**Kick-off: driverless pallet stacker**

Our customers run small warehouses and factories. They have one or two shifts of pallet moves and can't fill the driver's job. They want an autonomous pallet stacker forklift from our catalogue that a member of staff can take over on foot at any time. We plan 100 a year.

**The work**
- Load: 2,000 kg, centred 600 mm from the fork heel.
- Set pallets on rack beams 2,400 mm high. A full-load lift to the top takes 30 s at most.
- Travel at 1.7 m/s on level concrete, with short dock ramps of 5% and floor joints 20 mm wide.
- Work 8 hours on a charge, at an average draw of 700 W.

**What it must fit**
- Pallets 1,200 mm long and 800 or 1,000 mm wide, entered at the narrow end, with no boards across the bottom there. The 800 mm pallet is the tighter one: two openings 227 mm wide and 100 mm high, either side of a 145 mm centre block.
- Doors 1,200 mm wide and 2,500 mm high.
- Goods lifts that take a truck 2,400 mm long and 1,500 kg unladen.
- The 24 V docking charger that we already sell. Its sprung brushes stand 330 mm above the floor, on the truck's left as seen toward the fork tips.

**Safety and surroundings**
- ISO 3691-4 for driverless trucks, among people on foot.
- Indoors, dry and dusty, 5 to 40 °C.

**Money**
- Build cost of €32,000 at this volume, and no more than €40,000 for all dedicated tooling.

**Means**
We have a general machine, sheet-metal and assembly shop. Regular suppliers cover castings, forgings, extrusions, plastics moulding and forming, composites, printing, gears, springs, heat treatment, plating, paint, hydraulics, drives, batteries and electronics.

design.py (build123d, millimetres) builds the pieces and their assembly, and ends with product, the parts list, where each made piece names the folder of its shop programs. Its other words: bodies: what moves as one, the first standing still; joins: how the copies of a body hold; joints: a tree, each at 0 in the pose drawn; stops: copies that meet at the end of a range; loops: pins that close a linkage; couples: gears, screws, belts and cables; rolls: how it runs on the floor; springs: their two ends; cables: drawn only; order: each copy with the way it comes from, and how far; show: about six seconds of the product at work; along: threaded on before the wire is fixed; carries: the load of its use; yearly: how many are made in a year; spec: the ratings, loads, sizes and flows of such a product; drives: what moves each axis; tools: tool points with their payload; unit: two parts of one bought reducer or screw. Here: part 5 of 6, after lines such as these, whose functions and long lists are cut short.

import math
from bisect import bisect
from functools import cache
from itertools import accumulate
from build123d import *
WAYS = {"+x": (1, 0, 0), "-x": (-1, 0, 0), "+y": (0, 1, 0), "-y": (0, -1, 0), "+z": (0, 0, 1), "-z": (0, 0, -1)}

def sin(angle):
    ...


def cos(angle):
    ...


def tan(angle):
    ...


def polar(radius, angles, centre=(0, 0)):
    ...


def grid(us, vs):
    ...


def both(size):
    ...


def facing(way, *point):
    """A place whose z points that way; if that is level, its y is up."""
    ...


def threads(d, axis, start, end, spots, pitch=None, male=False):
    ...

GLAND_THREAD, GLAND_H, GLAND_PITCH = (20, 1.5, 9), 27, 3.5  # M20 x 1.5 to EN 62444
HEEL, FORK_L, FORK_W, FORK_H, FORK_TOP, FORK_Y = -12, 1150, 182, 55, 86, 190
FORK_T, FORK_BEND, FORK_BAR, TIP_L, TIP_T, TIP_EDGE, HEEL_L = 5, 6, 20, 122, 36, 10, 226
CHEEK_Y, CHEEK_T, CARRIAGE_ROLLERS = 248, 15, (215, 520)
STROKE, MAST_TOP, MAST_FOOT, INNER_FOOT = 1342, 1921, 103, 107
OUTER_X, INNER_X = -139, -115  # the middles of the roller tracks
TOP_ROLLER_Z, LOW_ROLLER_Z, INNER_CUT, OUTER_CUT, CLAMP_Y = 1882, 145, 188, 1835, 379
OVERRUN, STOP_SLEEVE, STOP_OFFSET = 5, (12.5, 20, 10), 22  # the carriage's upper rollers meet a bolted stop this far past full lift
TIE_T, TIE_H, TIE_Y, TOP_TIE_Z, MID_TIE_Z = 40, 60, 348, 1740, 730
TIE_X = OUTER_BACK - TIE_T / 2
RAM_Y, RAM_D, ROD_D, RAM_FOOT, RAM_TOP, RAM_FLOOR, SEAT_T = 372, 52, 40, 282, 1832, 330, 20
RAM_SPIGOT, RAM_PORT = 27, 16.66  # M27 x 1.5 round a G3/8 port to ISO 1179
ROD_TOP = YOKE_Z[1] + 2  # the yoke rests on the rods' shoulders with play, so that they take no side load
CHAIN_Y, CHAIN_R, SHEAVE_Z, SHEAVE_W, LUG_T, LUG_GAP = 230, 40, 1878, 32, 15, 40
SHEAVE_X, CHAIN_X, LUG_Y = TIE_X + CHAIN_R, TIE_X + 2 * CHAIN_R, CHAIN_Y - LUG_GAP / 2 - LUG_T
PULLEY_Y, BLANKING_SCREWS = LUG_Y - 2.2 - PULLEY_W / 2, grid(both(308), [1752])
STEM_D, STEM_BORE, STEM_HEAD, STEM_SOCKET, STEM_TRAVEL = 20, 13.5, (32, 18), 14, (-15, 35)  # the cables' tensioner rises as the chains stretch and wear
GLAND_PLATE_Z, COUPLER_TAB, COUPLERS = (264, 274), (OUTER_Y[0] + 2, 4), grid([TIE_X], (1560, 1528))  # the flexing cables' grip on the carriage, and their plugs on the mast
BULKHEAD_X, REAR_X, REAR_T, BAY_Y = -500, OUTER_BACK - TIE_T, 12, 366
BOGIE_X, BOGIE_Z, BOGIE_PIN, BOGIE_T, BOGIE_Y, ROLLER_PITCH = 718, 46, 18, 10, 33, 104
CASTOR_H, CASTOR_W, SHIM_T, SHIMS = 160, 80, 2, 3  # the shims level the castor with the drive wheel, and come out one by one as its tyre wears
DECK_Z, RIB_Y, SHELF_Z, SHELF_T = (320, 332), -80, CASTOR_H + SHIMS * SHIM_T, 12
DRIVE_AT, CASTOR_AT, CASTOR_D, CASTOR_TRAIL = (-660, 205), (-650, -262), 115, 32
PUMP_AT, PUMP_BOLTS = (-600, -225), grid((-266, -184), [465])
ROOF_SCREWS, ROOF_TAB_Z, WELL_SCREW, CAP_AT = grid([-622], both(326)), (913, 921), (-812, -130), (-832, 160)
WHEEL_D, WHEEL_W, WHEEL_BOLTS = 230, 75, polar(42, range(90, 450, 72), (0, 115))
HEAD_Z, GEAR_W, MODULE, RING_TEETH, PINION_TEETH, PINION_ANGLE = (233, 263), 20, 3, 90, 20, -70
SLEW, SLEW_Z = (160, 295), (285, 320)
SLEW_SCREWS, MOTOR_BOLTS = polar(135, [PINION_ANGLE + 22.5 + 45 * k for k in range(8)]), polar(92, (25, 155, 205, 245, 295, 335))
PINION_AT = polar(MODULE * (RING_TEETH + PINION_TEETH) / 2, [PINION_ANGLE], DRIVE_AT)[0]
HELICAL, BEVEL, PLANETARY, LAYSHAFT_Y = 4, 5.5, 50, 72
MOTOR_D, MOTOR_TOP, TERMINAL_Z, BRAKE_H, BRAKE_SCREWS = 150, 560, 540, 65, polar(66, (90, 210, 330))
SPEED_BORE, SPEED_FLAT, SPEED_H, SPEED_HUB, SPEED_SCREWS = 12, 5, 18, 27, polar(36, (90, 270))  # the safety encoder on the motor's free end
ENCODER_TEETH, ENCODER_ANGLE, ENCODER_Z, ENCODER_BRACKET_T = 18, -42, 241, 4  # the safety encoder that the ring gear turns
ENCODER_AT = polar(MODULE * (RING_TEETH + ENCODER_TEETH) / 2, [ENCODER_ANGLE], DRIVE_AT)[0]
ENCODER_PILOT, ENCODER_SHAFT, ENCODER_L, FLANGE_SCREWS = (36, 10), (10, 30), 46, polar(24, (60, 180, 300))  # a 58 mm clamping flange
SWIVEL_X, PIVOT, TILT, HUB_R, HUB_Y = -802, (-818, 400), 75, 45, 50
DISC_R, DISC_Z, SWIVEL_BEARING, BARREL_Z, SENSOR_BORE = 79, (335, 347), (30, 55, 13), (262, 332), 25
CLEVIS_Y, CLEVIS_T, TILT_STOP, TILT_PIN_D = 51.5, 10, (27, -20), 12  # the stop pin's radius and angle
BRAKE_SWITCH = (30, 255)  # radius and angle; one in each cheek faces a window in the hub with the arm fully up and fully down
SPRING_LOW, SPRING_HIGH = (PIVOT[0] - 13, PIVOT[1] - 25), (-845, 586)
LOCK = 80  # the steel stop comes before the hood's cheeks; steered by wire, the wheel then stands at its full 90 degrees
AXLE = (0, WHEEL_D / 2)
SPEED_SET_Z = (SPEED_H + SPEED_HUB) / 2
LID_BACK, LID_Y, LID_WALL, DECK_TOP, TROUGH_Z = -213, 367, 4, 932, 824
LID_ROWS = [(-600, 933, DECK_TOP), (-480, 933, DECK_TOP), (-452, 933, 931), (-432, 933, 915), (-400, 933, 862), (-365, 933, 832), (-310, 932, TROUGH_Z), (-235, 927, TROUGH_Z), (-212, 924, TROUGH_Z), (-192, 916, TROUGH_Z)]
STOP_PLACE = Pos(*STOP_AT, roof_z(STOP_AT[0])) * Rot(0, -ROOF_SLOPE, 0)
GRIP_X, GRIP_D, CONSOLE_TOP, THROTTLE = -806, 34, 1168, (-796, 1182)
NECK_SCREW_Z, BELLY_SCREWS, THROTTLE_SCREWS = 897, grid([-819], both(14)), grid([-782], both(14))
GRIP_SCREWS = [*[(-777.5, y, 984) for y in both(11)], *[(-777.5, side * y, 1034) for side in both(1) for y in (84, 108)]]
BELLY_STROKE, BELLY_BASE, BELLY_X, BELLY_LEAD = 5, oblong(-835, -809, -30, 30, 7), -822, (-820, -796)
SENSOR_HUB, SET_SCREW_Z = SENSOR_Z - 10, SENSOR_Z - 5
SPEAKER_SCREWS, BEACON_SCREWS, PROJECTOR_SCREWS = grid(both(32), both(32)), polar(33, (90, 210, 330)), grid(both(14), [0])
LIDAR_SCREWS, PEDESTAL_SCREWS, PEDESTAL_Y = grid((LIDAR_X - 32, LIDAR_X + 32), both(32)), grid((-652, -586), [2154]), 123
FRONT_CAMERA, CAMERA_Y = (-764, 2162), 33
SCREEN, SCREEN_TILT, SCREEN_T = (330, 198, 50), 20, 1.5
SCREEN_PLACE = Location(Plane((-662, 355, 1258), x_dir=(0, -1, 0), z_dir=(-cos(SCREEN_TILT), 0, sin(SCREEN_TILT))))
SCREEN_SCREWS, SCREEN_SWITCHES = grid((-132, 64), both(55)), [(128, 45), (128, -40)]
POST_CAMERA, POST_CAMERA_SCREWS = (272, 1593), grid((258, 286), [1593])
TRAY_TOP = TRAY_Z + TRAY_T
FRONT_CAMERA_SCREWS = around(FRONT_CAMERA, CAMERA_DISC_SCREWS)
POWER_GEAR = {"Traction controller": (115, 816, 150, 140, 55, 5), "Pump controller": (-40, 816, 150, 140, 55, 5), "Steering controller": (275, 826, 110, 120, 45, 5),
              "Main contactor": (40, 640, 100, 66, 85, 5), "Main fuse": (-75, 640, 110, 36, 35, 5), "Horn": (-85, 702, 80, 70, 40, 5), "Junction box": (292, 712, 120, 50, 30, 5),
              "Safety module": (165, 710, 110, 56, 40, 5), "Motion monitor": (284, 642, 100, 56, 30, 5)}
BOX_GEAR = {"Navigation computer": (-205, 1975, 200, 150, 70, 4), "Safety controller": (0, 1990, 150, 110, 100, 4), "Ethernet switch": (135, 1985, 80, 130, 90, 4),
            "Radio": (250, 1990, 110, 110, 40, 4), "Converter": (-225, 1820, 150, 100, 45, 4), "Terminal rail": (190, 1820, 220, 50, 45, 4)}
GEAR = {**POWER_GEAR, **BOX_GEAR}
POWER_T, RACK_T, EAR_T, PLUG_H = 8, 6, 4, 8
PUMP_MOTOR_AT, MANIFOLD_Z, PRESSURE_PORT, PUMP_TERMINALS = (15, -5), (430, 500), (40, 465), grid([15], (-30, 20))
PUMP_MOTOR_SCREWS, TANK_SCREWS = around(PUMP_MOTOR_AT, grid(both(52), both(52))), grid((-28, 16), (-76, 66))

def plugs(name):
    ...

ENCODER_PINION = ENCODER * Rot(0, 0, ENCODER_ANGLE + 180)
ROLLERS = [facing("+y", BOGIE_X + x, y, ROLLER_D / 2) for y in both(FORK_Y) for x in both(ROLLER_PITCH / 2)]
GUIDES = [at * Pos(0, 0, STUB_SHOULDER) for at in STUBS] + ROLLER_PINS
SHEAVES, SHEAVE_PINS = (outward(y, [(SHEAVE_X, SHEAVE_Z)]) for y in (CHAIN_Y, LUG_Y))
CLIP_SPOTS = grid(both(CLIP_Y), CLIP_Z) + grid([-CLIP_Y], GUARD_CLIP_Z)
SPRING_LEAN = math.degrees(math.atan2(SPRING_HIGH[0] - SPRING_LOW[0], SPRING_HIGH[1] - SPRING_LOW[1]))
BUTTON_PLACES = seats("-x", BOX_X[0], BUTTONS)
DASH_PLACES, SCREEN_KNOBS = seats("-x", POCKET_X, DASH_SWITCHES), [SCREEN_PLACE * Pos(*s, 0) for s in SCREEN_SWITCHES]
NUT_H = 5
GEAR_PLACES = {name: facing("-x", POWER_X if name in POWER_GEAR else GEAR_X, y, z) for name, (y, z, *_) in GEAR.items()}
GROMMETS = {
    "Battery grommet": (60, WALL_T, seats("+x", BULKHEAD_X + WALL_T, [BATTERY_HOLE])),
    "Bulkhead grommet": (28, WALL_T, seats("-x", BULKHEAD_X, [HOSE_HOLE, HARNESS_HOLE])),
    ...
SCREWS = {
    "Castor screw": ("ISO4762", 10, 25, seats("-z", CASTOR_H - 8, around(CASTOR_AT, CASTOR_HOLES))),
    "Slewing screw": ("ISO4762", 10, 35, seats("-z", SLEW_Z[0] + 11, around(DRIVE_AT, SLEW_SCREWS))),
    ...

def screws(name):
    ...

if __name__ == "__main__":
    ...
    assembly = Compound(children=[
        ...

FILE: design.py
        *screws("Steering motor screw"),  # Steering motor screw
        *screws("Housing screw"),  # Housing screw
        *screws("Sensor screw"),  # Sensor screw
        *screws("Dome screw"),  # Dome screw
        *screws("Neck screw"),  # Neck screw
        *screws("Head screw"),  # Head screw
        *screws("Mast foot screw"),  # Mast foot screw
        *screws("Tie screw"),  # Tie screw
        *screws("Clamp screw"),  # Clamp screw
        *screws("Clip screw"),  # Clip screw
        *screws("Hose tab screw"),  # Hose tab screw
        *screws("Window screw"),  # Window screw
        *screws("Keeper screw"),  # Keeper screw
        *screws("Mast sensor screw"),  # Mast sensor screw
        *screws("Pallet camera screw"),  # Pallet camera screw
        *screws("Splitter screw"),  # Splitter screw
        *screws("Carriage stop screw"),  # Carriage stop screw
        *screws("Lead arm screw"),  # Lead arm screw
        *screws("Valve screw"),  # Valve screw
        *screws("Pump screw"),  # Pump screw
        *screws("Battery screw"),  # Battery screw
        *screws("Charging screw"),  # Charging screw
        *screws("Power plate screw"),  # Power plate screw
        *screws("Controller screw"),  # Controller screw
        *screws("Panel screw"),  # Panel screw
        *screws("Trim screw"),  # Trim screw
        *screws("Hood screw"),  # Hood screw
        *screws("Lid screw"),  # Lid screw
        *screws("Apron screw"),  # Apron screw
        *screws("Guard post screw"),  # Guard post screw
        *screws("Guard wall screw"),  # Guard wall screw
        *screws("Rod screw"),  # Rod screw
        *screws("Blanking screw"),  # Blanking screw
        *screws("Power unit screw"),  # Power unit screw
        *screws("Scanner screw"),  # Scanner screw
        *screws("Post screw"),  # Post screw
        *screws("Duct screw"),  # Duct screw
        *screws("Box screw"),  # Box screw
        *screws("Rack screw"),  # Rack screw
        *screws("Module screw"),  # Module screw
        *screws("Board screw"),  # Board screw
        *screws("Roof screw"),  # Roof screw
        *screws("Lip screw"),  # Lip screw
        *screws("Lidar screw"),  # Lidar screw
        *screws("Pedestal screw"),  # Pedestal screw
        *screws("Front camera screw"),  # Front camera screw
        *screws("Post camera screw"),  # Post camera screw
        *screws("Screen screw"),  # Screen screw
        *screws("Speaker screw"),  # Speaker screw
        *screws("Signal screw"),  # Signal screw
    ])


# ------------------------------------------------------------------ the product
GREY, BLUE, BLACK, ZINC = "#484848 paint", "#4b4f9c paint", "#2c2c2c plastic", "zinc steel"
S355, S235, DC01, C45, ALUMINIUM = "structural steel S355", "mild steel S235", "steel DC01", "steel C45", "aluminium 6061-T6"
MADE = [
    (S355, GREY, "Floor plate, Support leg, Foot block, Front bulkhead, Rear bulkhead, Side wall, Bay wall, Deck rib, Castor shelf, Drive deck, Roof tab, Bumper plate, Mast foot, Near front flange, Far front flange, Outer web, Top tie, Middle tie, "
                 "Cylinder seat, Inner web, Roller block, Inner tie, Head yoke, Yoke rib, Inner sheave lug, Outer sheave lug, Top roller stub, Roller stub, Carriage plate, Carriage cheek, Anchor block, Wire eye, Fork tip, Bogie plate, Swivel shaft, Turntable, "
                 "Clevis cheek, Spring lug, Fork shell, Near heel piece, Far heel piece, Window plug, Gland plate"),
    ("wear steel 450 HB", GREY, "Inner back flange, Inner front flange, Near back flange, Far back flange"),  # the guide rollers bear on them with 950 to 1,150 MPa
    ("wear steel 450 HB", GREY, "Fork bar"),
    (S235, GREY, "Bumper rim, Cylinder clamp, Mast guard, Mast grille, Hose tab, Guard post, Guard top, Guard band, Scanner pad, Gantry post, Post foot, Foot rib, Post flange, Post gusset, Duct block, "
                 "Post camera tab, Screen wedge, Screen back, Box floor, Box back, Roof bracket, Rack rail, Lidar tray, Lidar shelf, Lidar pad, Shelf rib, Battery guide, Lead arm, Guard wall, Window cover, Coupler tab, Encoder bracket"),
    (DC01, GREY, "Mast clip, Cable duct, Screen case, Box frame, Box wrapper, Box front, Camera bracket, Camera disc, Cable keeper"),
    (DC01, BLUE, "Near side panel, Far side panel, Near side cap, Far side cap"),
    (C45, "blackened steel", "Roller axle, Bogie pin, Roller pin, Near sheave pin, Far sheave pin, Roller spacer, Pivot pin, Swivel housing"),
    (C45, ZINC, "Chain sheave, Carriage stop"),
    ("galvanised steel DX51D", ZINC, "Castor shim"),
    ("phosphor bronze", "bronze", "Side pad, Sheave spacer"),
    ("spring steel", ZINC, "Tensioner spring"),
    ("alloy steel 42CrMo4", "blackened steel", "Ring gear, Steering pinion"),
    ("acetal (POM)", "black plastic", "Cable pulley, Tensioner stem, Encoder pinion"),
    (ALUMINIUM, "aluminium", "Power plate, Rack plate"),
    ("aluminium A356", BLUE, "Tiller arm, Tiller yoke"),
    ("cast iron", BLUE, "Apron"),
    ("ABS", BLACK, "Hood, Dash panel"),
    ("ABS", "#444444 plastic", "Battery lid"),
    ("ABS", "#4b4f9c plastic", "Near corner trim, Far corner trim"),
    ("ASA", BLUE, "Butterfly"),
    ("ASA", BLACK, "Tiller console, Near tiller loop, Far tiller loop"),  # the loops are solid, with their layers along the bars: 6 MPa under a pull of 400 N
    ("PA12", BLACK, "Pivot dome"),
    ("PA12", GREY, "Lidar pedestal"),
    ("FR4", "green", "Signal board"),
]
TAPPED = {"Top tie": threads(16, "z", *both(TIE_H / 2), grid([0], both(CHAIN_Y))), "Drive deck": threads(6, "z", *DECK_Z, [CAP_AT]),
          "Clevis cheek": threads(8, "y", *both(CLEVIS_T / 2), polar(BRAKE_SWITCH[0], BRAKE_SWITCH[1:]), 1),
          "Gland plate": threads(GLAND_THREAD[0], "z", *GLAND_PLATE_Z, [(CHAIN_X, 0)], GLAND_THREAD[1]), "Tensioner stem": threads(GLAND_THREAD[0], "z", -STEM_HEAD[1], STEM_SOCKET - STEM_HEAD[1] - 2.5, [(0, 0)], GLAND_THREAD[1])}


def bought(name, material, finish, grams, *tapped, **more):
    return {"bought": name, "material": material, "finish": finish, "grams": grams, **({"threads": sum(tapped, [])} if tapped else {}), **more}


GEARBOX = "drive gearbox, helical and spiral bevel, 22:1, oil bath, 450 N m"
TRACTION = "AC traction motor 24 V 2.3 kW 3100 rpm, with encoder, thermistor and a free shaft end"
STEERING = "servo steering motor 24 V 400 W with planetary gearbox 50:1 and absolute encoder, 50 N m, 100 N m peak, shaft 25 for 4 kN"
SLEWING = "sealed four-point slewing bearing 160 x 295 x 35, static 170 kN"
BRAKE = "spring-applied brake 23 N m, 24 V, bore 20, 150 x 65"  # 506 N m at the wheel: it holds the laden truck on 13%, near all that the tyre grips
WHEEL = "polyurethane drive wheel 230 x 75, five bolts, 1400 kg"
CASTOR = "heavy swivel castor, polyurethane 115 x 80, 900 kg"
CYLINDER = "single-acting hydraulic plunger cylinder 40 x 1342, 250 bar, with wiper, rod seal and hose burst valve"
PUMP = "hydraulic power unit 24 V 3 kW, 8.3 l/min, 200 bar, 7 l tank, with check, relief and proportional lowering valves"
MAST_ROLLER = "mast roller bearing 35 x 75.5 x 20, sealed, static 55 kN"
NEEDLE = "sealed needle roller bearing NA6905 25 x 42 x 30, static 59 kN"
GAS_SPRING = "gas spring with eyes 10/22, stroke 55, length 214, 1200 N"  # gives 39 N m on the lowered arm, which weighs 30
SWIVEL_RACE = "sealed ball bearing 6006 30 x 55 x 13, static 8.3 kN"
ANGLE_SENSOR = "two-channel hollow-shaft angle encoder 25 mm, 24 V"
SPEED_SENSOR = "hollow-shaft safety encoder 12 mm, sine and cosine, PL d, 24 V 1 W"
STEERING_SENSOR = "absolute multiturn safety encoder 58 mm, shaft 10 with cross hole, PL d, 24 V 2 W"
THROTTLE_UNIT = "tiller throttle unit 24 V, Hall sensor with centring spring, lift, lower and horn keys"
BELLY = "tiller belly reversing switch 24 V, two channels, with return spring"
BUTTON = "industrial push button 22 mm, lit 24 V, 1 NO"
STOP = "emergency stop switch 24 V, 22 mm, white collar and 40 mm mushroom, 2 NC"
BEACON, PROJECTOR, TOUCH = "LED beacon 24 V 3 W", "LED warning line projector 24 V 9 W", "touch screen panel 10 inch 24 V 12 W"
PANEL_THREAD, COUPLER_THREAD = threads(22, "z", -14, 0, [(0, 0)], 1.5, True), threads(16, "z", -12, 0, [(0, 0)], 1.5, True)
BOUGHT = {
    "Safety edge": bought("safety contact edge 24 V, two-channel", "rubber EPDM", "#3c3c3c rubber", 800),
    "Load roller": bought("polyurethane load roller 85 x 60 on a steel hub, for 6204 bearings", "polyurethane on steel", "#f09a10 plastic", 1100),
    "Roller bearing inner ring": {"bought": "BEARING 6204"}, "Roller bearing outer ring": {"bought": "BEARING 6204"},
    "Swivel bearing inner ring": bought(SWIVEL_RACE, "bearing steel", "ground steel", 36), "Swivel bearing outer ring": bought(SWIVEL_RACE, "bearing steel", "ground steel", 80),
    "Spring pin": bought("spring pin ISO 8752 5 x 50", "spring steel", "blackened steel", 5),
    "Castor plate": bought(CASTOR, "steel", ZINC, 2100), "Castor fork": bought(CASTOR, "steel", ZINC, 2000), "Castor wheel": bought(CASTOR, "polyurethane on iron", "#f09a10 plastic", 2800),
    "Slewing bearing outer ring": bought(SLEWING, "bearing steel", "ground steel", 7200), "Slewing bearing inner ring": bought(SLEWING, "bearing steel", "ground steel", 5800),
    "Gearbox housing": bought(GEARBOX, "cast iron", "dark grey paint", 15000, threads(10, "z", *HEAD_Z[::-1], MOTOR_BOLTS)),
    "Gearbox input pinion": bought(GEARBOX, "steel", "ground steel", 280), "Gearbox layshaft": bought(GEARBOX, "steel", "ground steel", 1900),
    "Gearbox output shaft": bought(GEARBOX, "steel", "ground steel", 3200, threads(10, "y", 26, 41, WHEEL_BOLTS)),
    "Drive wheel hub": bought(WHEEL, "cast iron", "dark grey paint", 5000), "Drive wheel tyre": bought(WHEEL, "polyurethane", "#f09a10 plastic", 1400),
    "Traction motor stator": bought(TRACTION, "steel and copper", "aluminium", 19000, threads(6, "z", MOTOR_TOP, MOTOR_TOP - 20, BRAKE_SCREWS)), "Traction motor rotor": bought(TRACTION, "steel", "ground steel", 5500),
    "Brake body": bought(BRAKE, "steel", ZINC, 5000, threads(4, "z", BRAKE_H, BRAKE_H - 12, SPEED_SCREWS)), "Brake disc": bought(BRAKE, "steel", "black linings", 370),
    "Speed encoder": bought(SPEED_SENSOR, "aluminium", "yellow paint", 100), "Speed encoder rotor": bought(SPEED_SENSOR, "steel", "steel", 90, threads(4, "x", 12, SPEED_BORE / 2, [(0, SPEED_SET_Z)])),
    "Steering encoder": bought(STEERING_SENSOR, "aluminium", "yellow paint", 280, threads(4, "z", 0, -10, FLANGE_SCREWS)), "Steering encoder shaft": bought(STEERING_SENSOR, "stainless steel", "steel", 55),
    "Encoder set screw": {"bought": "ISO4026 M4x6"}, "Pivot set screw": {"bought": "ISO4026 M5x12"}, "Cross pin": bought("spring pin ISO 8752 3 x 24", "spring steel", "blackened steel", 1),
    "Steering motor": bought(STEERING, "aluminium and steel", "black paint", 3700), "Steering motor rotor": bought(STEERING, "steel", "ground steel", 500), "Steering motor shaft": bought(STEERING, "steel", "ground steel", 800),
    "Pinion key": bought("parallel key DIN 6885 8 x 7 x 32", "steel C45", "steel", 13),
    "Circlip 20": bought("shaft circlip DIN 471 20 x 1.2, groove 19 x 1.3", "spring steel", "blackened steel", 1.3),
    "Circlip 25": bought("shaft circlip DIN 471 25 x 1.2, groove 23.9 x 1.3", "spring steel", "blackened steel", 1.8),
    "Circlip 30": bought("shaft circlip DIN 471 30 x 1.5, groove 28.6 x 1.6", "spring steel", "blackened steel", 3.3),
    "Circlip 35": bought("shaft circlip DIN 471 35 x 1.5, groove 33 x 1.6", "spring steel", "blackened steel", 4),
    "Pad screw": {"bought": "ISO4026 M12x20"}, "Tip set screw": {"bought": "ISO4026 M5x6"}, "Slewing dowel": {"bought": "ISO2338 12x24"}, "Battery washer": {"bought": "ISO7089 M10"},
    "Fork tip sensor": bought("photoelectric obstacle sensor, smooth barrel 18 x 70, range 0.6 m, 24 V 1 W", "stainless steel", "black plastic", 60),
    "Sensor splitter": bought("two-way sensor splitter M12, 24 V", "TPU", "black plastic", 40),
    "Guide roller inner ring": bought(MAST_ROLLER, "bearing steel", "ground steel", 125), "Guide roller": bought(MAST_ROLLER, "bearing steel", "#f09a10 paint", 390),
    "Lift cylinder barrel": bought(CYLINDER, "steel", GREY, 8800, threads(RAM_SPIGOT, "z", RAM_FOOT - 44, RAM_FOOT - 10, [(0, 0)], 1.5, True)), "Lift cylinder rod": bought(CYLINDER, "steel C45", "#606060 paint", 15000, threads(10, "z", ROD_TOP, ROD_TOP - 24, [(0, 0)])),
    "Cylinder nut": bought("thin hexagon nut ISO 8675 M27 x 1.5", "steel", ZINC, 90, threads(RAM_SPIGOT, "z", 0, 13.5, [(0, 0)], 1.5)),
    "Rod washer": bought("washer DIN 9021 10.5 x 30 x 2.5", "steel", ZINC, 12),
    "Sheave bearing inner ring": bought(NEEDLE, "bearing steel", "ground steel", 50), "Sheave bearing outer ring": bought(NEEDLE, "bearing steel", "ground steel", 110),
    "Chain anchor": bought("leaf chain BL534 anchor M16 with end links, 53 kN", "alloy steel", "#585858 paint", 340, threads(16, "z", -48, 100, [(0, 0)], male=True)),
    "Anchor nut": {"bought": "ISO4032 M16"},
    "Height encoder": bought("absolute draw-wire safety encoder 3 m, two channels, PL d, 24 V", "aluminium", "black paint", 750),
    "Cable gland": bought("cable gland M20 x 1.5, nylon, IP68, with an insert for two 5 mm cables", "PA6", "black plastic", 12, threads(GLAND_THREAD[0], "z", -GLAND_THREAD[2], 0, [(0, 0)], GLAND_THREAD[1], True)),
    "Sensor coupler": bought("M12 bulkhead coupler, A-coded, 5 poles, with its plugs", "brass", "nickel", 35, COUPLER_THREAD),
    "Camera coupler": bought("M12 bulkhead coupler, D-coded for Ethernet, with its plugs", "brass", "nickel", 35, COUPLER_THREAD),
    "Coupler nut": bought("lock nut M16 x 1.5", "brass", "nickel", 4, threads(16, "z", 0, 4, [(0, 0)], 1.5)),
    "Lift limit switch": bought("inductive limit switch 24 V", "PBT", "black plastic", 150),
    "Flow valve": bought("flow regulator valve block with tee, G3/8, 250 bar", "steel", ZINC, 950),
    "Pallet camera": bought("3D pallet camera with load sensor 24 V 8 W", "aluminium", "black paint", 500),
    "Oil tank": bought(PUMP, "HDPE", "white plastic", 7000, threads(6, "z", MANIFOLD_Z[0], MANIFOLD_Z[0] - 16, TANK_SCREWS)), "Pump motor": bought(PUMP, "steel and copper", "black paint", 13000),
    "Pump manifold": bought(PUMP, "aluminium", "aluminium", 5000, threads(10, "x", BULKHEAD_X - PUMP_AT[0], BULKHEAD_X - PUMP_AT[0] - 24, [(y - PUMP_AT[1], z) for y, z in PUMP_BOLTS]),
                            threads(6, "z", MANIFOLD_Z[1], MANIFOLD_Z[1] - 16, PUMP_MOTOR_SCREWS)),
    "Battery": bought("lithium iron phosphate battery 24 V 270 Ah in a steel tray, with protection board, thermistor, plug, and a fused charge port with its own relay", "steel", "dark grey paint", 230000),
    "Charging contacts": bought("side charging contact plate 24 V 150 A, with ramps", "copper in PA6", "copper", 700),
    "Traction controller": bought("AC traction motor controller 24 V 350 A with safe torque off", "aluminium", "black plastic", 1700), "Pump controller": bought("pump motor controller 24 V 250 A with valve driver and safe torque off", "aluminium", "black plastic", 1700),
    "Steering controller": bought("servo steering controller 24 V 60 A with safe torque off", "aluminium", "black plastic", 800), "Main contactor": bought("main contactor 24 V 400 A, 600 A for 3 minutes, with mirror contact", "PA6", "grey plastic", 1300),
    "Main fuse": bought("fuse block with 425 A, 50 A and 30 A fuses", "PA6", "red plastic", 200), "Horn": bought("horn 24 V 10 W", "steel", "black paint", 250),
    "Junction box": bought("fused junction box 24 V with CAN inputs and outputs", "PA6", "grey plastic", 350),
    "Safety module": bought("safety input and output module 24 V 4 W, two channels, PL d", "PA6", "yellow plastic", 300),
    "Motion monitor": bought("safe speed and position monitor for three encoders, 24 V 5 W, PL d", "PA6", "yellow plastic", 250),
    "Navigation computer": bought("fanless navigation computer 24 V 40 W", "aluminium", "aluminium", 2200), "Safety controller": bought("safety controller 24 V 8 W", "PA6", "yellow plastic", 600),
    "Ethernet switch": bought("Ethernet switch 8 ports, with power over Ethernet, 24 V 5 W", "steel", "dark grey paint", 500), "Radio": bought("Wi-Fi client 2.4 and 5.8 GHz 24 V 6 W", "aluminium", "dark grey paint", 450),
    "Converter": bought("isolated DC-DC converter 24 V to 24 V 200 W", "aluminium", "aluminium", 750), "Terminal rail": bought("fused terminal blocks on a 35 mm rail", "PA6", "grey plastic", 450),
    "Swivel stop pin": {"bought": "ISO2338 16x26"}, "Sensor set screw": {"bought": "ISO4026 M4x6"}, "Brake switch nut": {"bought": "ISO4035 M8x1"}, "Antenna nut": {"bought": "ISO4035 M10"},
    "Tilt stop pin": bought("hardened dowel pin 12 m6 x 120, steel, ISO 8734", "bearing steel", "ground steel", 106), "Upper spring pin": bought("hardened dowel pin 8 m6 x 70, steel, ISO 8734", "bearing steel", "ground steel", 27),
    "Tiller brake switch": bought("inductive proximity switch M8 x 16 for all metals, 2 mm, 24 V", "stainless steel", "steel", 6, threads(8, "z", 0, 16, [(0, 0)], 1, True)),
    "Lower spring pin": bought("grooved pin with head ISO 8746 8 x 17", "steel", ZINC, 8),
    "Tiller angle sensor": bought(ANGLE_SENSOR, "aluminium", "black paint", 180), "Tiller angle sensor rotor": bought(ANGLE_SENSOR, "steel", "steel", 100, threads(4, "x", 18.5, SENSOR_BORE / 2, [(0, SET_SCREW_Z)])),
    "Pivot bush": bought("flanged composite bush 16 x 18 x 17, flange 24", "steel with PTFE lining", "steel", 8),
    "Gas spring tube": bought(GAS_SPRING, "steel", "black paint", 130), "Gas spring rod": bought(GAS_SPRING, "steel", "chrome", 70),
    "Neck insert": {"bought": "INSERT M5x8"},
    "Belly switch": bought(BELLY, "PA6", BLACK, 40, threads(4, "z", CONSOLE_TOP, CONSOLE_TOP + 12, BELLY_SCREWS)), "Belly button": bought(BELLY, "PA6", "#4b4f9c plastic", 70),
    "Throttle case": bought(THROTTLE_UNIT, "PA6", "#4b4f9c plastic", 160, threads(4, "z", CONSOLE_TOP, CONSOLE_TOP + 12, THROTTLE_SCREWS)),
    "Lift and horn keys": bought(THROTTLE_UNIT, "PA6", BLACK, 20), "Throttle shaft": bought(THROTTLE_UNIT, "steel", "steel", 50),
    "Hood pad": bought("rubber spacer 6.4 x 18 x 6", "rubber EPDM", "black rubber", 2), "Hood washer": bought("rubber washer 6.4 x 18 x 3", "rubber EPDM", "black rubber", 1),
    "Hood knob": bought("round hand knob 64 mm with M6 stud", "PA6", "light grey plastic", 60, threads(6, "z", -24, 0, [(0, 0)], male=True)),
    "Stop disc": bought("emergency stop legend disc 64 mm", "PVC", "yellow plastic", 4),
    "Emergency stop body": bought(STOP, "PA6", "light grey plastic", 42, PANEL_THREAD), "Emergency stop button": bought(STOP, "PA6", "red plastic", 14),
    "Ignition switch": bought("on-off selector switch 22 mm, 24 V", "PA6", "dark grey plastic", 45, PANEL_THREAD), "Power button": bought("latching push button 22 mm, lit 24 V", "steel", "chrome", 45, PANEL_THREAD),
    "Mode selector": bought("manual-automatic selector switch 22 mm, 24 V", "PA6", "chrome", 45, PANEL_THREAD), "Key switch": bought("key selector switch 22 mm, 24 V", "zinc", "chrome", 70, PANEL_THREAD),
    "Push button": bought(BUTTON, "PA6", "white plastic", 40, PANEL_THREAD),
    "Reset button cap": bought(BUTTON, "PC", "yellow plastic", 4), "Start button cap": bought(BUTTON, "PC", "green plastic", 4), "Pause button cap": bought(BUTTON, "PC", "red plastic", 4),
    "Switch nut": bought("panel nut M22 x 1.5", "PA6", "grey plastic", 4, threads(22, "z", 0, NUT_H, [(0, 0)], 1.5)),
    "Safety scanner": bought("safety laser scanner 270 degrees 24 V 4 W", "aluminium", "dark grey paint", 450),
    "Navigation lidar": bought("navigation lidar scanner 360 degrees 24 V 8 W", "aluminium", GREY, 1100, threads(5, "z", TRAY_TOP, TRAY_TOP + 14, LIDAR_SCREWS)),
    "Front camera": bought("obstacle depth camera 24 V 4 W", "aluminium", GREY, 160, *[threads(3, "y", s * CAMERA_Y, s * (CAMERA_Y - 10), FRONT_CAMERA_SCREWS) for s in both(1)]),
    "Post camera": bought("obstacle depth camera, wide angle, 24 V 4 W", "aluminium", "#383838 paint", 300, threads(4, "x", 0, -10, POST_CAMERA_SCREWS)),
    "Touch screen": bought(TOUCH, "ABS", "#303030 plastic", 1300, threads(4, "z", -SCREEN[2], 12 - SCREEN[2], SCREEN_SCREWS)), "Screen glass": bought(TOUCH, "glass", "white", 50),
    "Trim washer": {"bought": "ISO7089 M6"},
    **{name: bought(f"cable grommet for a {hole} mm hole in a {wall} mm wall", "rubber EPDM", "black rubber", round(hole * (wall + 6) / 100)) for name, (hole, wall, _) in GROMMETS.items()},
    "Antenna": bought("puck antenna 2.4 and 5.8 GHz with M10 stud", "ASA", "black plastic", 45, threads(10, "z", 0, 12, [(0, 0)], male=True)),
    "Board spacer": bought("nylon spacer 3.2 x 6 x 10", "PA6", "white plastic", 0.3),
    "Speaker": bought("voice speaker 24 V 5 W", "ABS", "#383838 plastic", 140, threads(4, "z", 0, 10, SPEAKER_SCREWS)),
    "Beacon base": bought(BEACON, "aluminium", "light grey paint", 130, threads(4, "z", 0, 7, BEACON_SCREWS)), "Beacon lens": bought(BEACON, "PC", "#10e010 plastic", 30),
    "Line projector": bought(PROJECTOR, "aluminium", "black paint", 260, threads(4, "z", 0, 8, PROJECTOR_SCREWS)), "Projector lens": bought(PROJECTOR, "PC", "red plastic", 4),
    **{name: {"bought": f"{standard} M{d}x{length}"} for name, (standard, d, length, _) in SCREWS.items()},
}


def some(name, *numbers):
    return [f"{name}-{n}" for n in numbers]


def each(name, count=None):
    return some(name, *range(1, (count or len(SCREWS[name][3])) + 1))


def one(names, number=1):
    return [f"{name}-{number}" for name in names.split(", ")]


def two(names):
    return one(names) + one(names, 2)


def joined(how, first, *others):
    return [[first, other, how] for other in others]


def put(copies, way=None, travel=2400, path=None):
    """One step; way is the side that it comes from."""
    return {"put": [copies] if isinstance(copies, str) else copies, **({"path": path} if path else {"from": list(WAYS.get(way, way)), "travel": travel} if way else {})}


def axis_of(place):
    return tuple(round(v, 4) for v in Plane(place).z_dir)


def drive_in(name, *numbers, path=None):
    """Steps for a kind of screw, each along its own axis."""
    ways = {}
    for n, at in enumerate(SCREWS[name][3], 1):
        if not numbers or n in numbers:
            ways.setdefault(axis_of(at), []).append(f"{name}-{n}")
    return [put(copies, way, SCREWS[name][2] + 20, path) for way, copies in ways.items()]


def line(*names):
    """Steps for kinds of grommet, each pushed in along its own axis."""
    return [put(f"{name} grommet-{n}", axis_of(at), 40) for name in names for n, at in enumerate(GROMMETS[f"{name} grommet"][2], 1)]


def group(name, *parts):
    return {"group": name, "steps": list(parts)}


SIDES = [(1, "-y", "+y"), (2, "+y", "-y")]  # number, outward, inward
SIDE_NAME = {1: "Near", 2: "Far"}
GRIPS = one("Tiller console, Near tiller loop, Far tiller loop")
FRONT_FLANGES, STUB_COPIES = one("Near front flange, Far front flange"), two("Top roller stub") + each("Roller stub", 4) + two("Roller pin")
BACK_FLANGES, SHEAVE_PIN_COPIES, LUGS = one("Near back flange, Far back flange"), one("Near sheave pin, Far sheave pin"), two("Inner sheave lug, Outer sheave lug")
HEEL_PIECES = two("Near heel piece, Far heel piece")

# Welds are MAG fillets, with a 10 leg at the outer sheave lugs and the yoke's rib. The inner webs, the inner sheave lugs and the fork bars are welded through in their K-grooves, and the roller stubs in their bevels.
# The shells then go over the bars, and with the heel pieces are welded through to the carriage plate on a copper backing. The toes of these seams, and those at the ends of the yoke's rib, are ground.
# The box is TIG-welded, and the side caps are spot-welded.
JOINS = [
    *joined("weld", "Floor plate-1", *two("Support leg, Foot block, Side wall"), *one("Front bulkhead, Rear bulkhead"), *each("Battery guide", 8)),
    *joined("weld", "Front bulkhead-1", *two("Support leg, Side wall, Bay wall"), *one("Deck rib, Castor shelf, Drive deck")),
    *joined("weld", "Rear bulkhead-1", *two("Side wall")), *joined("weld", "Drive deck-1", "Bay wall-2", "Deck rib-1"), *joined("weld", "Castor shelf-1", "Bay wall-1", "Deck rib-1"),
    *joined("weld", "Bumper plate-1", *two("Bay wall"), "Bumper rim-1"),
    ["Safety edge-1", "Bumper rim-1", "glue"],  # it clips into a carrier strip that is bonded to the rim
    *joined("weld", "Mast foot-1", *BACK_FLANGES, *FRONT_FLANGES, *two("Outer web")),
    *joined("weld", "Top tie-1", *BACK_FLANGES), *joined("weld", "Middle tie-1", *BACK_FLANGES),
    *joined("weld", "Inner tie-1", *two("Inner back flange")), *joined("weld", "Head yoke-1", *two("Inner back flange"), "Yoke rib-1", *LUGS), *joined("weld", "Yoke rib-1", *LUGS), ["Coupler tab-1", "Far back flange-1", "weld"],
    *joined("weld", "Carriage plate-1", *two("Carriage cheek, Fork shell"), *each("Fork bar", 4), *one("Wire eye, Gland plate"), *HEEL_PIECES),
    *joined("weld", "Turntable-1", "Swivel shaft-1", "Spring lug-1", *two("Clevis cheek")),
    *joined("weld", "Guard top-1", "Guard band-1", *two("Scanner pad, Guard wall"), *each("Guard post", 4)),
    *joined("weld", "Gantry post-2", "Post camera tab-1", *two("Screen wedge")), *joined("weld", "Screen back-1", *two("Screen wedge")),
    *joined("weld", "Box back-1", "Box floor-1", "Box frame-1", *two("Roof bracket, Rack rail, Shelf rib"), "Lidar shelf-1"), *joined("weld", "Lidar shelf-1", "Lidar pad-1", *two("Shelf rib")),
    ["Box floor-1", "Box frame-1", "weld"], ["Box wrapper-1", "Box front-1", "weld"], ["Lidar tray-1", "Camera bracket-1", "weld"],
    ["Pinion key-1", "Steering motor shaft-1", "press"], ["Circlip 25-1", "Steering motor shaft-1", "snap"], ["Circlip 30-1", "Swivel shaft-1", "snap"], ["Circlip 20-1", "Far sheave pin-1", "snap"],
    ["Circlip 20-2", "Tensioner stem-1", "snap"], *joined("press", "Cross pin-1", *one("Encoder pinion, Steering encoder shaft")),
    ["Screen glass-1", "Touch screen-1", "glue"],  # this glass and the lamps' lenses come sealed into their bought units
    ["Tiller yoke-1", "Tiller arm-1", "glue"],  # the spigot is bedded in filled epoxy, and screwed
    *joined("glue", "Tiller yoke-1", *GRIPS[1:]),  # each loop likewise, by its tongue and all along its seam
    ["Dash panel-1", "Hood-1", "glue"],
    ["Drive wheel tyre-1", "Drive wheel hub-1", "press"],  # the tyre is cast on its hub by the wheel's maker
    *joined("press", "Traction motor rotor-1", "Gearbox input pinion-1", "Brake disc-1"),  # the pinion is keyed, and the disc slides on a splined hub
    *joined("press", "Drive deck-1", "Swivel stop pin-1", *two("Slewing dowel")), *joined("press", "Swivel housing-1", *two("Swivel bearing outer ring")),
    *joined("press", "Tiller arm-1", *two("Pivot bush"), *one("Tilt stop pin, Upper spring pin")), ["Lower spring pin-1", "Spring lug-1", "press"],
    *joined("glue", "Throttle shaft-1", *two("Butterfly")),
    *[[f"Neck insert-{2 * n - k}", grip, "press"] for n, grip in enumerate(GRIPS, 1) for k in (1, 0)],  # melted in
]

for n, _, _ in SIDES:
    JOINS += [*joined("weld", f"Outer web-{n}", BACK_FLANGES[n - 1], FRONT_FLANGES[n - 1], *one("Cylinder seat, Top roller stub", n)), *joined("weld", f"Inner web-{n}", *one("Inner back flange, Inner front flange, Roller block", n)),
              *joined("weld", f"Inner front flange-{n}", f"Roller block-{n}"), *joined("weld", f"Post foot-{n}", *some("Foot rib", 2 * n - 1, 2 * n)),
              *joined("weld", f"Cylinder seat-{n}", BACK_FLANGES[n - 1], FRONT_FLANGES[n - 1]), [f"Foot block-{n}", f"Support leg-{n}", "weld"], [f"Roof tab-{n}", f"Bay wall-{n}", "weld"], [*one("Window plug, Window cover", n), "weld"],
              *joined("weld", f"Carriage cheek-{n}", f"Anchor block-{n}", *some("Roller stub", 2 * n - 1, 2 * n)),
              *joined("weld", f"Fork shell-{n}", *one("Fork tip, Near heel piece, Far heel piece", n), *some("Fork bar", 2 * n - 1, 2 * n)), *joined("weld", f"Fork tip-{n}", *some("Fork bar", 2 * n - 1, 2 * n)),
              *joined("weld", f"Gantry post-{n}", *one("Post foot, Post flange, Post gusset", n), *some("Duct block", 2 * n - 1, 2 * n)), [f"Post gusset-{n}", f"Post flange-{n}", "weld"],
              [f"{SIDE_NAME[n]} side panel-1", f"{SIDE_NAME[n]} side cap-1", "weld"], [*one("Beacon lens, Beacon base", n), "glue"], [*one("Projector lens, Line projector", n), "glue"],
              *joined("press", f"Spring pin-{n}", *one("Support leg, Bogie pin", n)), *joined("press", f"Spring pin-{n + 2}", f"Inner sheave lug-{n}", SHEAVE_PIN_COPIES[n - 1]),
              *joined("press", f"Roller pin-{n}", f"Roller block-{n}", f"Inner web-{n}"), [f"Sheave bearing outer ring-{n}", f"Chain sheave-{n}", "press"]]
for n, stub in enumerate(STUB_COPIES, 1):  # here and on the roller axles the standing inner rings are a push fit between a shoulder and a circlip or spacer
    JOINS += [[stub, f"Guide roller inner ring-{n}", "press"], [f"Circlip 35-{n}", stub, "snap"]]
for n in range(1, 5):
    JOINS += [*joined("press", f"Load roller-{n}", *some("Roller bearing outer ring", 2 * n - 1, 2 * n)),
              *joined("press", f"Roller axle-{n}", *some("Roller bearing inner ring", 2 * n - 1, 2 * n), *some("Bogie plate", *((1, 2) if n < 3 else (3, 4))))]


def on_stubs(*numbers):
    return [copy for n in numbers for copy in (STUB_COPIES[n - 1], *one("Guide roller inner ring, Circlip 35, Pad screw, Side pad", n))]


BODIES = {
    "frame": ["Floor plate-1"],
    "drive unit": one("Slewing bearing inner ring, Ring gear, Gearbox housing, Traction motor stator, Brake body, Speed encoder") + each("Motor screw") + each("Brake screw") + each("Speed encoder screw"),
    "drive wheel": one("Gearbox output shaft, Drive wheel hub, Drive wheel tyre") + each("Wheel screw"),
    "layshaft": one("Gearbox layshaft"),
    "traction rotor": one("Traction motor rotor, Gearbox input pinion, Brake disc, Speed encoder rotor, Encoder set screw"),
    "encoder pinion": one("Steering encoder shaft, Encoder pinion, Cross pin"),
    "steering pinion": one("Steering motor shaft, Steering pinion, Pinion key, Circlip 25"),
    "steering rotor": one("Steering motor rotor"),
    "castor fork": one("Castor fork"), "castor wheel": one("Castor wheel"),
    "inner mast": two("Inner back flange, Inner front flange, Inner web, Roller block, Lift cylinder rod, Rod washer, Rod screw, Sheave bearing inner ring, Carriage stop, Carriage stop screw, Keeper screw")
    + one("Inner tie, Head yoke, Yoke rib, Cable keeper, Circlip 20") + LUGS + SHEAVE_PIN_COPIES + each("Sheave spacer", 4) + on_stubs(7, 8) + some("Spring pin", 3, 4),
    "carriage": one("Carriage plate, Wire eye, Gland plate, Pallet camera, Sensor splitter") + two("Carriage cheek, Anchor block, Fork shell, Fork tip, Fork tip sensor, Tip set screw, Pallet camera screw, Splitter screw") + each("Fork bar", 4)
    + HEEL_PIECES + on_stubs(3, 4, 5, 6) + some("Chain anchor", 3, 4) + some("Anchor nut", 3, 4, 5, 6) + ["Cable gland-2"],
    "cable tensioner": ["Tensioner stem-1", "Cable gland-1", "Circlip 20-2"],
    "tiller swivel": one("Swivel shaft, Turntable, Spring lug, Pivot pin, Lower spring pin, Pivot dome, Tiller angle sensor rotor, Sensor set screw, Circlip 30")
    + two("Clevis cheek, Swivel bearing inner ring, Dome screw, Pivot set screw, Tiller brake switch, Brake switch nut"),
    "tiller": one("Tiller arm, Tilt stop pin, Upper spring pin, Tiller yoke, Belly switch, Throttle case, Lift and horn keys") + GRIPS + two("Pivot bush") + each("Neck insert", len(GRIP_SCREWS)) + each("Neck screw") + each("Head screw"),
    "gas spring tube": one("Gas spring tube"), "gas spring rod": one("Gas spring rod"), "throttle": one("Throttle shaft") + two("Butterfly"), "belly button": one("Belly button"),
    **{f"bogie {n}": some("Bogie plate", 2 * n - 1, 2 * n) + some("Roller axle", 2 * n - 1, 2 * n) + [copy for k in range(4 * n - 3, 4 * n + 1) for copy in one("Roller bearing inner ring, Roller spacer", k)] for n in (1, 2)},
    **{f"load roller {n}": [f"Load roller-{n}", *some("Roller bearing outer ring", 2 * n - 1, 2 * n)] for n in range(1, 5)},
    **{f"guide roller {n}": [f"Guide roller-{n}"] for n in range(1, 9)},
    **{f"sheave {n}": one("Chain sheave, Sheave bearing outer ring", n) for n in (1, 2)},
    "cable pulley": one("Cable pulley"),
}


def hinge(name, on, moves, at, way, **more):
    return {"name": name, "type": "hinge", "on": on, "moves": moves, "at": tuple(at), "axis": WAYS[way], **more}


def slide(name, on, moves, at, axis, travel):
    return {"name": name, "type": "slide", "on": on, "moves": moves, "at": at, "axis": axis, "range": travel}


SPRING_WAY = (sin(SPRING_LEAN), 0, cos(SPRING_LEAN))
JOINTS = [
    hinge("steering", "frame", "drive unit", (*DRIVE_AT, SLEW_Z[1]), "+z", range=[-90, 90]),
    hinge("traction", "drive unit", "drive wheel", (*DRIVE_AT, AXLE[1]), "+y"),
    slide("mast lift", "frame", "inner mast", (OUTER_X, 0, TOP_ROLLER_Z), (0, 0, 1), [0, STROKE]),
    slide("fork lift", "inner mast", "carriage", (INNER_X, 0, CARRIAGE_ROLLERS[0]), (0, 0, 1), [0, STROKE + OVERRUN]),
    hinge("layshaft", "drive unit", "layshaft", (DRIVE_AT[0], DRIVE_AT[1] + LAYSHAFT_Y, HEAD_Z[0]), "+z"),
    hinge("traction rotor", "drive unit", "traction rotor", (*DRIVE_AT, MOTOR_TOP), "+z"),
    hinge("steering pinion", "frame", "steering pinion", (*PINION_AT, DECK_Z[1]), "+z"),
    hinge("steering rotor", "frame", "steering rotor", (*PINION_AT, DECK_Z[1] + 160), "+z"),
    hinge("encoder pinion", "frame", "encoder pinion", (*ENCODER_AT, ENCODER_Z), "+z"),
    hinge("castor swivel", "frame", "castor fork", (*CASTOR_AT, 136), "+z"),
    hinge("castor wheel", "castor fork", "castor wheel", (CASTOR_AT[0] + CASTOR_TRAIL, CASTOR_AT[1], CASTOR_D / 2), "+y"),
    hinge("tiller swivel", "frame", "tiller swivel", (SWIVEL_X, 0, BARREL_Z[1]), "+z", range=[-LOCK, LOCK]),
    hinge("tiller tilt", "tiller swivel", "tiller", (PIVOT[0], 0, PIVOT[1]), "-y", range=[0, TILT], holds_by="hand"),  # let go, the gas spring raises it to its stop
    hinge("gas spring eye", "tiller", "gas spring tube", (SPRING_HIGH[0], 0, SPRING_HIGH[1]), "+y"),
    slide("gas spring", "gas spring tube", "gas spring rod", (SPRING_HIGH[0], 0, SPRING_HIGH[1]), SPRING_WAY, [-3, 52]),
    hinge("throttle", "tiller", "throttle", (THROTTLE[0], 0, THROTTLE[1]), "+y", range=[-35, 35], holds_by="hand"),  # let go, the unit's own spring centres it
    {**slide("belly button", "tiller", "belly button", (BELLY_X, 0, CONSOLE_TOP + 18), (0, 0, -1), [0, BELLY_STROKE]), "holds_by": "hand"},  # let go, the unit's own spring returns it
    *[hinge(f"bogie {n}", "frame", f"bogie {n}", (BOGIE_X, y, BOGIE_Z), "+y", range=[-4, 4], holds_by="load") for n, y in enumerate(both(FORK_Y), 1)],
    *[hinge(f"load roller {n}", f"bogie {(n + 1) // 2}", f"load roller {n}", at.position, "+y") for n, at in enumerate(ROLLERS, 1)],
    *[hinge(f"guide roller {n}", "frame" if n < 3 else "carriage" if n < 7 else "inner mast", f"guide roller {n}", at.position, "+y") for n, at in enumerate(GUIDES, 1)],
    *[hinge(f"sheave {n}", "inner mast", f"sheave {n}", at.position, "+y") for n, at in enumerate(SHEAVES, 1)],
    hinge("cable pulley", "inner mast", "cable pulley", (SHEAVE_X, PULLEY_Y, SHEAVE_Z), "+y"),
    {**slide("cable tensioner", "frame", "cable tensioner", (TIE_X, PULLEY_Y, TOP_TIE_Z), (0, 0, 1), STEM_TRAVEL), "holds_by": "load"},  # the two cables hold it up against its spring
]


def guide_roller(n, way):
    return [put(copies, way, 120) for copies in (one("Guide roller inner ring, Guide roller", n), f"Circlip 35-{n}", f"Pad screw-{n}", f"Side pad-{n}")]


def load_roller(n):
    return [group(f"roller {n}", put(f"Load roller-{n}"), put(one("Roller bearing inner ring, Roller bearing outer ring", 2 * n - 1), "-y"), put(f"Roller axle-{n}", "+y"),
                  put(one("Roller bearing inner ring, Roller bearing outer ring", 2 * n), "+y"), put(f"Roller spacer-{2 * n - 1}", "-y"), put(f"Roller spacer-{2 * n}", "+y"))]


def switch(copies, nut, place):
    way = axis_of(place)
    return [put(copies, way), put(f"Switch nut-{nut}", tuple(-v for v in way))]


def sides(build):
    return [step for n, out, back in SIDES for step in build(n, out, back)]


UNDER_DECK = [[0, 0, -80], [50, 0, 0], [0, 0, -400]]
ORDER = [
    # the chassis is welded
    put("Floor plate-1"), put(two("Support leg"), "-z"), put(two("Foot block"), "-z"), put(each("Battery guide", 8), "+z"), put("Front bulkhead-1", "-x"), put("Rear bulkhead-1", "+z"), put("Deck rib-1", "-x"), put("Castor shelf-1", "-x"), put("Drive deck-1", "-x"),
    put(two("Bay wall"), "-x"), *sides(lambda n, out, back: [put(f"Side wall-{n}", out)]), put(two("Roof tab"), "+z"), put("Bumper plate-1", "-x"), put("Bumper rim-1", "-z"),
    *line("Battery", "Bulkhead", "Mast", "Deck", "Bay"),
    # running gear
    *sides(lambda n, out, back: [*load_roller(2 * n - 1), *load_roller(2 * n),
                                 group(f"bogie {n}", put(f"Bogie plate-{2 * n - 1}"), put(f"@roller {2 * n - 1}", "+y"), put(f"@roller {2 * n}", "+y"), put(f"Bogie plate-{2 * n}", "+y")),
                                 put(f"@bogie {n}", "+z"), put(f"Bogie pin-{n}", out), put(f"Spring pin-{n}", "+z")]),
    *[put(shim, "-z") for shim in each("Castor shim", SHIMS)[::-1]], put(one("Castor plate, Castor fork, Castor wheel"), "-z"), *drive_in("Castor screw", path=[[0, 0, -300]]),
    # drive and steering
    put(two("Slewing dowel"), "+z"), put(one("Slewing bearing outer ring, Slewing bearing inner ring"), "-z"), *drive_in("Slewing screw"),
    put(one("Steering motor, Steering motor rotor, Steering motor shaft"), "+z"), *drive_in("Steering motor screw"), put("Pinion key-1", (-cos(PINION_ANGLE), -sin(PINION_ANGLE), 0), path=[[-20 * cos(PINION_ANGLE), -20 * sin(PINION_ANGLE), 0], [0, 0, -300]]),
    put("Steering pinion-1", "-z"), put("Circlip 25-1", "-z"),
    group("gearbox", put(one("Gearbox housing, Gearbox input pinion, Gearbox layshaft, Gearbox output shaft")), put(one("Drive wheel hub, Drive wheel tyre"), "-y"), *drive_in("Wheel screw"), put("Ring gear-1", "+z")),
    put("@gearbox", "-z"), put(one("Traction motor stator, Traction motor rotor"), "+z"), *drive_in("Motor screw"), put(one("Brake body, Brake disc"), "+z"), *drive_in("Brake screw"),
    put(one("Speed encoder, Speed encoder rotor"), "+z"), *drive_in("Speed encoder screw"), put("Encoder set screw-1", "+x", 26),
    group("steering encoder", put("Encoder bracket-1"), put(one("Steering encoder, Steering encoder shaft"), "-z"), *drive_in("Steering encoder screw"), put("Encoder pinion-1", "+z"), put("Cross pin-1", axis_of(ENCODER_PINION * facing("-y", 0, 0, 0)))),
    put("@steering encoder", "-z"), *drive_in("Encoder bracket screw"),
    group("swivel housing", put("Swivel housing-1"), put(one("Swivel bearing inner ring, Swivel bearing outer ring"), "-z"), put(one("Swivel bearing inner ring, Swivel bearing outer ring", 2), "+z")),
    put("@swivel housing", path=UNDER_DECK), *drive_in("Housing screw", path=UNDER_DECK), put("Swivel stop pin-1", "+z"),
    # the mast
    *sides(lambda n, out, back: [
        group(f"outer rail {n}", put(f"Outer web-{n}"), put(f"Top roller stub-{n}", back), put(BACK_FLANGES[n - 1], "-x"), put(FRONT_FLANGES[n - 1], "+x"), put(f"Cylinder seat-{n}", out), *[put("Coupler tab-1", "-x")] * (n == 2)),
        group(f"window {n}", put(f"Window cover-{n}"), put(f"Window plug-{n}", back)),
        group(f"inner rail {n}", put(f"Inner web-{n}"), put(f"Roller block-{n}", back), put(f"Inner back flange-{n}", "-x"), put(f"Inner front flange-{n}", "+x")),
        group(f"cheek {n}", put(f"Carriage cheek-{n}"), put(some("Roller stub", 2 * n - 1, 2 * n), out), put(f"Anchor block-{n}", back)),
        group(f"anchor {n}", put(f"Chain anchor-{n + 2}"), put(f"Anchor nut-{n + 4}", "-z")),
        group(f"roller pin {n}", put(f"Roller pin-{n}"), put(f"Pad screw-{n + 6}", out), put(f"Side pad-{n + 6}", out)),
        group(f"sheave {n}", put(f"Chain sheave-{n}"), put(one("Sheave bearing inner ring, Sheave bearing outer ring", n), out), put(f"Sheave spacer-{2 * n - 1}", back), put(f"Sheave spacer-{2 * n}", out))]),
    group("inner mast", put("Head yoke-1"), put("Yoke rib-1", "-z"), put(LUGS, "+x"), put("@inner rail 1", "+x"), put("@inner rail 2", "+x"), put("Inner tie-1", "-x")),
    group("carriage", put("Carriage plate-1"), put("@cheek 1", "-x"), put("@cheek 2", "-x"), put(one("Wire eye, Gland plate"), "-x"), put(each("Fork bar", 4), "+x"),
          put(two("Fork shell"), "+z"), put(two("Fork tip"), "+x"), put(HEEL_PIECES, "+z"), put("Cable gland-2", "+z", 40),
          put(two("Fork tip sensor"), path=[[-TIP_L, 0, 0], [0, 0, -100]]), put(two("Tip set screw"), "-z", 30), put("Sensor splitter-1", "-x"), *drive_in("Splitter screw"),
          *sides(lambda n, out, back: guide_roller(2 * n + 1, out) + guide_roller(2 * n + 2, out)), put("Pallet camera-1", "-x"), *drive_in("Pallet camera screw"), put("@anchor 1", "+z"), put("@anchor 2", "+z"), put(some("Anchor nut", 3, 4), "-z")),
    group("tensioner", put("Tensioner stem-1"), put("Cable gland-1", "-z", 40), put("Tensioner spring-1", "+z")),
    group("mast", put("Mast foot-1"), put("@outer rail 1", "+z"), put("@outer rail 2", "+z"), put(one("Top tie, Middle tie"), "-x"),
          *sides(lambda n, out, back: [*guide_roller(n, back), put(one("Lift cylinder barrel, Lift cylinder rod", n), "+z"), put(f"Cylinder nut-{n}", "-z", 40), put(f"Cylinder clamp-{n}", out), put(some("Hose tab", 2 * n - 1, 2 * n), out)]),
          *drive_in("Clamp screw"), *drive_in("Hose tab screw"), put(each("Mast clip", len(CLIP_SPOTS)) + one("Mast guard, Mast grille"), "-x"), *drive_in("Clip screw"),
          put("Height encoder-1", "+z"), put("Lift limit switch-1", "-x"), *drive_in("Mast sensor screw"),
          put("@tensioner", "-z", 200), put("Circlip 20-2", "+z"), put(one("Sensor coupler, Camera coupler"), "-y", 40), put(two("Coupler nut"), "+y", 40),
          put("@inner mast", "+z"), put(two("Rod washer"), "+z"), *drive_in("Rod screw"), *drive_in("Blanking screw"),
          *sides(lambda n, out, back: [put(one("Guide roller inner ring, Guide roller", n + 6), "-z"), put(f"@roller pin {n}", back, path=[[0, 75 * WAYS[back][1], 0], [300, 0, 0]]),
                                       put(f"Circlip 35-{n + 6}", out), put(f"@window {n}", out)]), *drive_in("Window screw")),
    put("Flow valve-1", "+x"), *drive_in("Valve screw"), put("@mast", path=[[0, 0, 20], [1500, 0, 0]]), *drive_in("Mast foot screw", path=[[0, 0, 700], [400, 0, 0]]), *drive_in("Tie screw"),
    # the carriage goes in once the mast's foot is bolted down
    put("@carriage", "+z"), put(two("Carriage stop"), "+z"), *drive_in("Carriage stop screw"),
    put(two("Chain anchor"), "+z"), *[put(some("Anchor nut", *numbers), "-z", path=[[0, 0, -60], [-100, 0, 0]]) for numbers in ((1, 2), (7, 8))],
    *sides(lambda n, out, back: [put(f"@sheave {n}", "+z"), put(SHEAVE_PIN_COPIES[n - 1], back, 120), put(f"Spring pin-{n + 2}", "+z")]), put("Cable pulley-1", "-y", 80), put("Circlip 20-1", "-y", 80),
    put("Cable keeper-1", "+z"), *drive_in("Keeper screw"),
    # hydraulics and power
    put(one("Oil tank, Pump manifold, Pump motor"), path=[[0, 0, 300], [0, 40, 0], [0, 0, 900]]), *drive_in("Power unit screw"), *drive_in("Pump screw"),
    group("power plate", put("Power plate-1"), put([f"{name}-1" for name in POWER_GEAR], "-x"), *drive_in("Controller screw")), put("@power plate", "+z"), *drive_in("Power plate screw"),
    put("Lead arm-1", path=[[0, -90, 0], [0, 0, 300]]), *drive_in("Lead arm screw"), *line("Motor"),
    put("Battery-1", path=[[0, 0, 880], [0, -900, 0]]), put(two("Battery washer"), "+z"), *drive_in("Battery screw"),
    # covers; in service the hood comes off past the lowered tiller
    *sides(lambda n, out, back: [group(f"panel {n}", put(f"{SIDE_NAME[n]} side panel-1"), put(f"{SIDE_NAME[n]} side cap-1", back)), put(f"@panel {n}", out)]), *drive_in("Panel screw"),
    put("Charging contacts-1", "+y"), *drive_in("Charging screw"),
    put(each("Hood pad", 4), "+z"),
    group("hood", put("Hood-1"), put("Dash panel-1", "-x"), put("Stop disc-1", axis_of(STOP_PLACE)), *switch(one("Emergency stop body, Emergency stop button"), 6, STOP_PLACE), *switch("Ignition switch-1", 4, DASH_PLACES[0]), *switch("Power button-1", 5, DASH_PLACES[1])),
    put("@hood", "+z"), put(each("Hood washer", 4), "+z", 60), *drive_in("Hood screw"), put("Hood knob-1", "+z"), put("Apron-1", "-x"), *drive_in("Apron screw"),
    *sides(lambda n, out, back: [put(f"{SIDE_NAME[n]} corner trim-1", out)]), *sides(lambda n, out, back: [put(some("Trim washer", 2 * n - 1, 2 * n), out)]), *drive_in("Trim screw"),
    # bumper
    group("guard", put("Guard top-1"), put("Guard band-1", "-z"), put(two("Scanner pad, Guard wall") + each("Guard post", 4), "-z"), put(two("Safety scanner"), "-z"), *drive_in("Scanner screw")),
    put("@guard", "+z"), *drive_in("Guard post screw"), *drive_in("Guard wall screw"), put("Safety edge-1", "-z"),
    # tiller
    group("throttle", put(one("Throttle case, Lift and horn keys, Throttle shaft")), *sides(lambda n, out, back: [put(f"Butterfly-{n}", out)])),
    *sides(lambda n, out, back: [group(f"loop {n}", put(GRIPS[n]), put(some("Neck insert", 2 * n + 1, 2 * n + 2), "+x"))]),
    group("console", put("Tiller console-1"), put(two("Neck insert"), "+x"), put(one("Belly switch, Belly button"), "+z"), put("@throttle", "+x"), *drive_in("Head screw")),
    group("head", put("Tiller yoke-1"), put("@loop 1", "+z"), put("@loop 2", "+z"), put("@console", "+z"), *drive_in("Neck screw", *range(2, 2 + len(GRIP_SCREWS)))),
    group("arm", put("Tiller arm-1"), *sides(lambda n, out, back: [put(f"Pivot bush-{n}", out)])),
    group("tiller", put("Turntable-1"), put("Swivel shaft-1", "-z"), put("Spring lug-1", "+z"), put(two("Clevis cheek"), "+z"), put(one("Gas spring tube, Gas spring rod"), "+z"), put("Lower spring pin-1", "-y", path=[[0, -25, 0], [0, 0, 100]]),
          put("@arm", SPRING_WAY), put(one("Pivot pin, Tilt stop pin, Upper spring pin"), "-y"), put(two("Pivot set screw"), "-x", 30),
          *sides(lambda n, out, back: [put(f"Tiller brake switch-{n}", out), put(f"Brake switch nut-{n}", out)]),
          put("Pivot dome-1", path=[[0, 0, 160], [300, 0, 0]]), *drive_in("Dome screw"), put("@head", "+z"), *drive_in("Neck screw", 1)),
    put("@tiller", "+z", path=[[0, 0, 125], [-400, 0, 0]]), put("Circlip 30-1", path=UNDER_DECK), put(one("Tiller angle sensor, Tiller angle sensor rotor"), path=UNDER_DECK), *drive_in("Sensor screw"), put("Sensor set screw-1", "+x", 26),
    # gantry and control box
    group("screen", put("Screen case-1"), put(one("Touch screen, Screen glass"), axis_of(SCREEN_PLACE)), *switch("Mode selector-1", 7, SCREEN_PLACE), *switch("Key switch-1", 8, SCREEN_PLACE)),
    *sides(lambda n, out, back: [group(f"post {n}", put(f"Gantry post-{n}"), put(f"Post flange-{n}", "+z"), put(f"Post gusset-{n}", back), put([f"Post foot-{n}", *some("Duct block", 2 * n - 1, 2 * n)], out), put(some("Foot rib", 2 * n - 1, 2 * n), out),
                                       *[put(["Post camera tab-1", *two("Screen wedge")], "-x"), put("Screen back-1", "-x"), *line("Selector"), put("Screen grommet-1", path=[[-10, 0, 0], [0, 0, -300]]), put("Post camera-1", "-x"), *drive_in("Post camera screw"),
                                         put("@screen", axis_of(SCREEN_PLACE)), *drive_in("Screen screw")] * (n == 2)), put(f"@post {n}", out)]),
    *drive_in("Post screw"), *line("Duct"), *sides(lambda n, out, back: [put(f"Cable duct-{n}", out)]), *drive_in("Duct screw"),
    group("rack", put("Rack plate-1"), put([f"{name}-1" for name in BOX_GEAR] + each("Board spacer", 4), "-x"), *drive_in("Module screw"), put("Signal board-1", "-x"), *drive_in("Board screw")),
    group("tray", put("Lidar tray-1"), put("Camera bracket-1", "+z"), put("Front camera-1", "-x"), *sides(lambda n, out, back: [put(f"Camera disc-{n}", out)]), *drive_in("Front camera screw")),
    group("shelf", put("Lidar shelf-1"), put(two("Shelf rib"), "-z"), put("Lidar pad-1", "+z")),
    group("box", put("Box back-1"), put(two("Rack rail, Roof bracket"), "-x"), put("@shelf", "-x"), put("Box floor-1", "-x"), put("Box frame-1", "+z"), *line("Camera", "Box"), put("Antenna-1", "-z"), put("Antenna nut-1", "+z", 40),
          put("@tray", "+z"), *line("Roof"), put("Navigation lidar-1", "+z"), *drive_in("Lidar screw"), put("Lidar pedestal-1", "+z"), *drive_in("Pedestal screw")),
    put("@box", "+z"), *drive_in("Box screw"), *line("Post"), put("@rack", "-x"), *drive_in("Rack screw"),
    group("box cover", put("Box wrapper-1"), put("Box front-1", "-x"),
          *[step for n, name in enumerate(("Reset", "Start", "Pause"), 1) for step in switch([f"Push button-{n}", f"{name} button cap-1"], n, BUTTON_PLACES[0])], put("Speaker-1", "-x"),
          *sides(lambda n, out, back: [put(one("Beacon base, Beacon lens", n), out), put(one("Line projector, Projector lens", n), out)]), *drive_in("Speaker screw"), *drive_in("Signal screw")),
    put("@box cover", "-x"), *drive_in("Roof screw"), *drive_in("Lip screw"),
    # the battery lid goes in sideways on edge, and swings down between the posts
    {**put("Battery lid-1", path=[[-20, 0, 100], [0, -900, 0]]), "turn": {"at": [LID_BACK, 0, LID_ROWS[-2][1]], "axis": [0, 1, 0], "angle": 60}}, *drive_in("Lid screw"),
]


def cable(d, finish, *points):
    """A cable through corners, each rounded to as much as four diameters; a body's name among them holds for those that follow."""
    body, corners, through = "frame", [], []
    for p in points:
        if isinstance(p, str):
            body = p
        else:
            corners.append((body, Vector(p)))
    runs = [b - a for (_, a), (_, b) in zip(corners, corners[1:])]
    wanted = [0, *(4 * d * tan(max(a.get_angle(b), 20) / 2) for a, b in zip(runs, runs[1:])), 0]
    share = [min(1, run.length / (a + b + 1e-9)) for run, a, b in zip(runs, wanted, wanted[1:])]
    for i, (body, p) in enumerate(corners):
        setback = wanted[i] * min(share[max(i - 1, 0):i + 1])
        for run, side in ([(runs[i - 1], -1)] if i else []) + ([(runs[i], 1)] if i < len(runs) else []):
            at = p + run.normalized() * (side * setback)
            if not through or math.dist(at, through[-1][1]) > 1:
                through.append([body, [round(v, 1) for v in at], [round(v, 3) for v in run.normalized()]])
    return {"d": d, "finish": finish, "through": through}


def over_sheave(d, finish, y, before, after):
    """A chain or cable from the outer mast, over a wheel of the inner mast, down to the carriage."""
    arc = [["inner mast", [round(SHEAVE_X + CHAIN_R * cos(a), 1), y, round(SHEAVE_Z + CHAIN_R * sin(a), 1)], [round(sin(a), 3), 0, round(-cos(a), 3)]] for a in range(180, -1, -45)]
    return {"d": d, "finish": finish, "through": cable(d, finish, *before)["through"] + arc + cable(d, finish, "carriage", *after)["through"]}


def plug(name, number, lane):
    """From a controller's plug out to a lane, which is an x ahead of it."""
    tip = (GEAR_PLACES[name] * Pos(*plugs(name)[number], GEAR[name][4] + PLUG_H)).position
    return [tuple(tip), (lane, tip.Y, tip.Z)]


def into(name, number, lane):
    return plug(name, number, lane)[::-1]
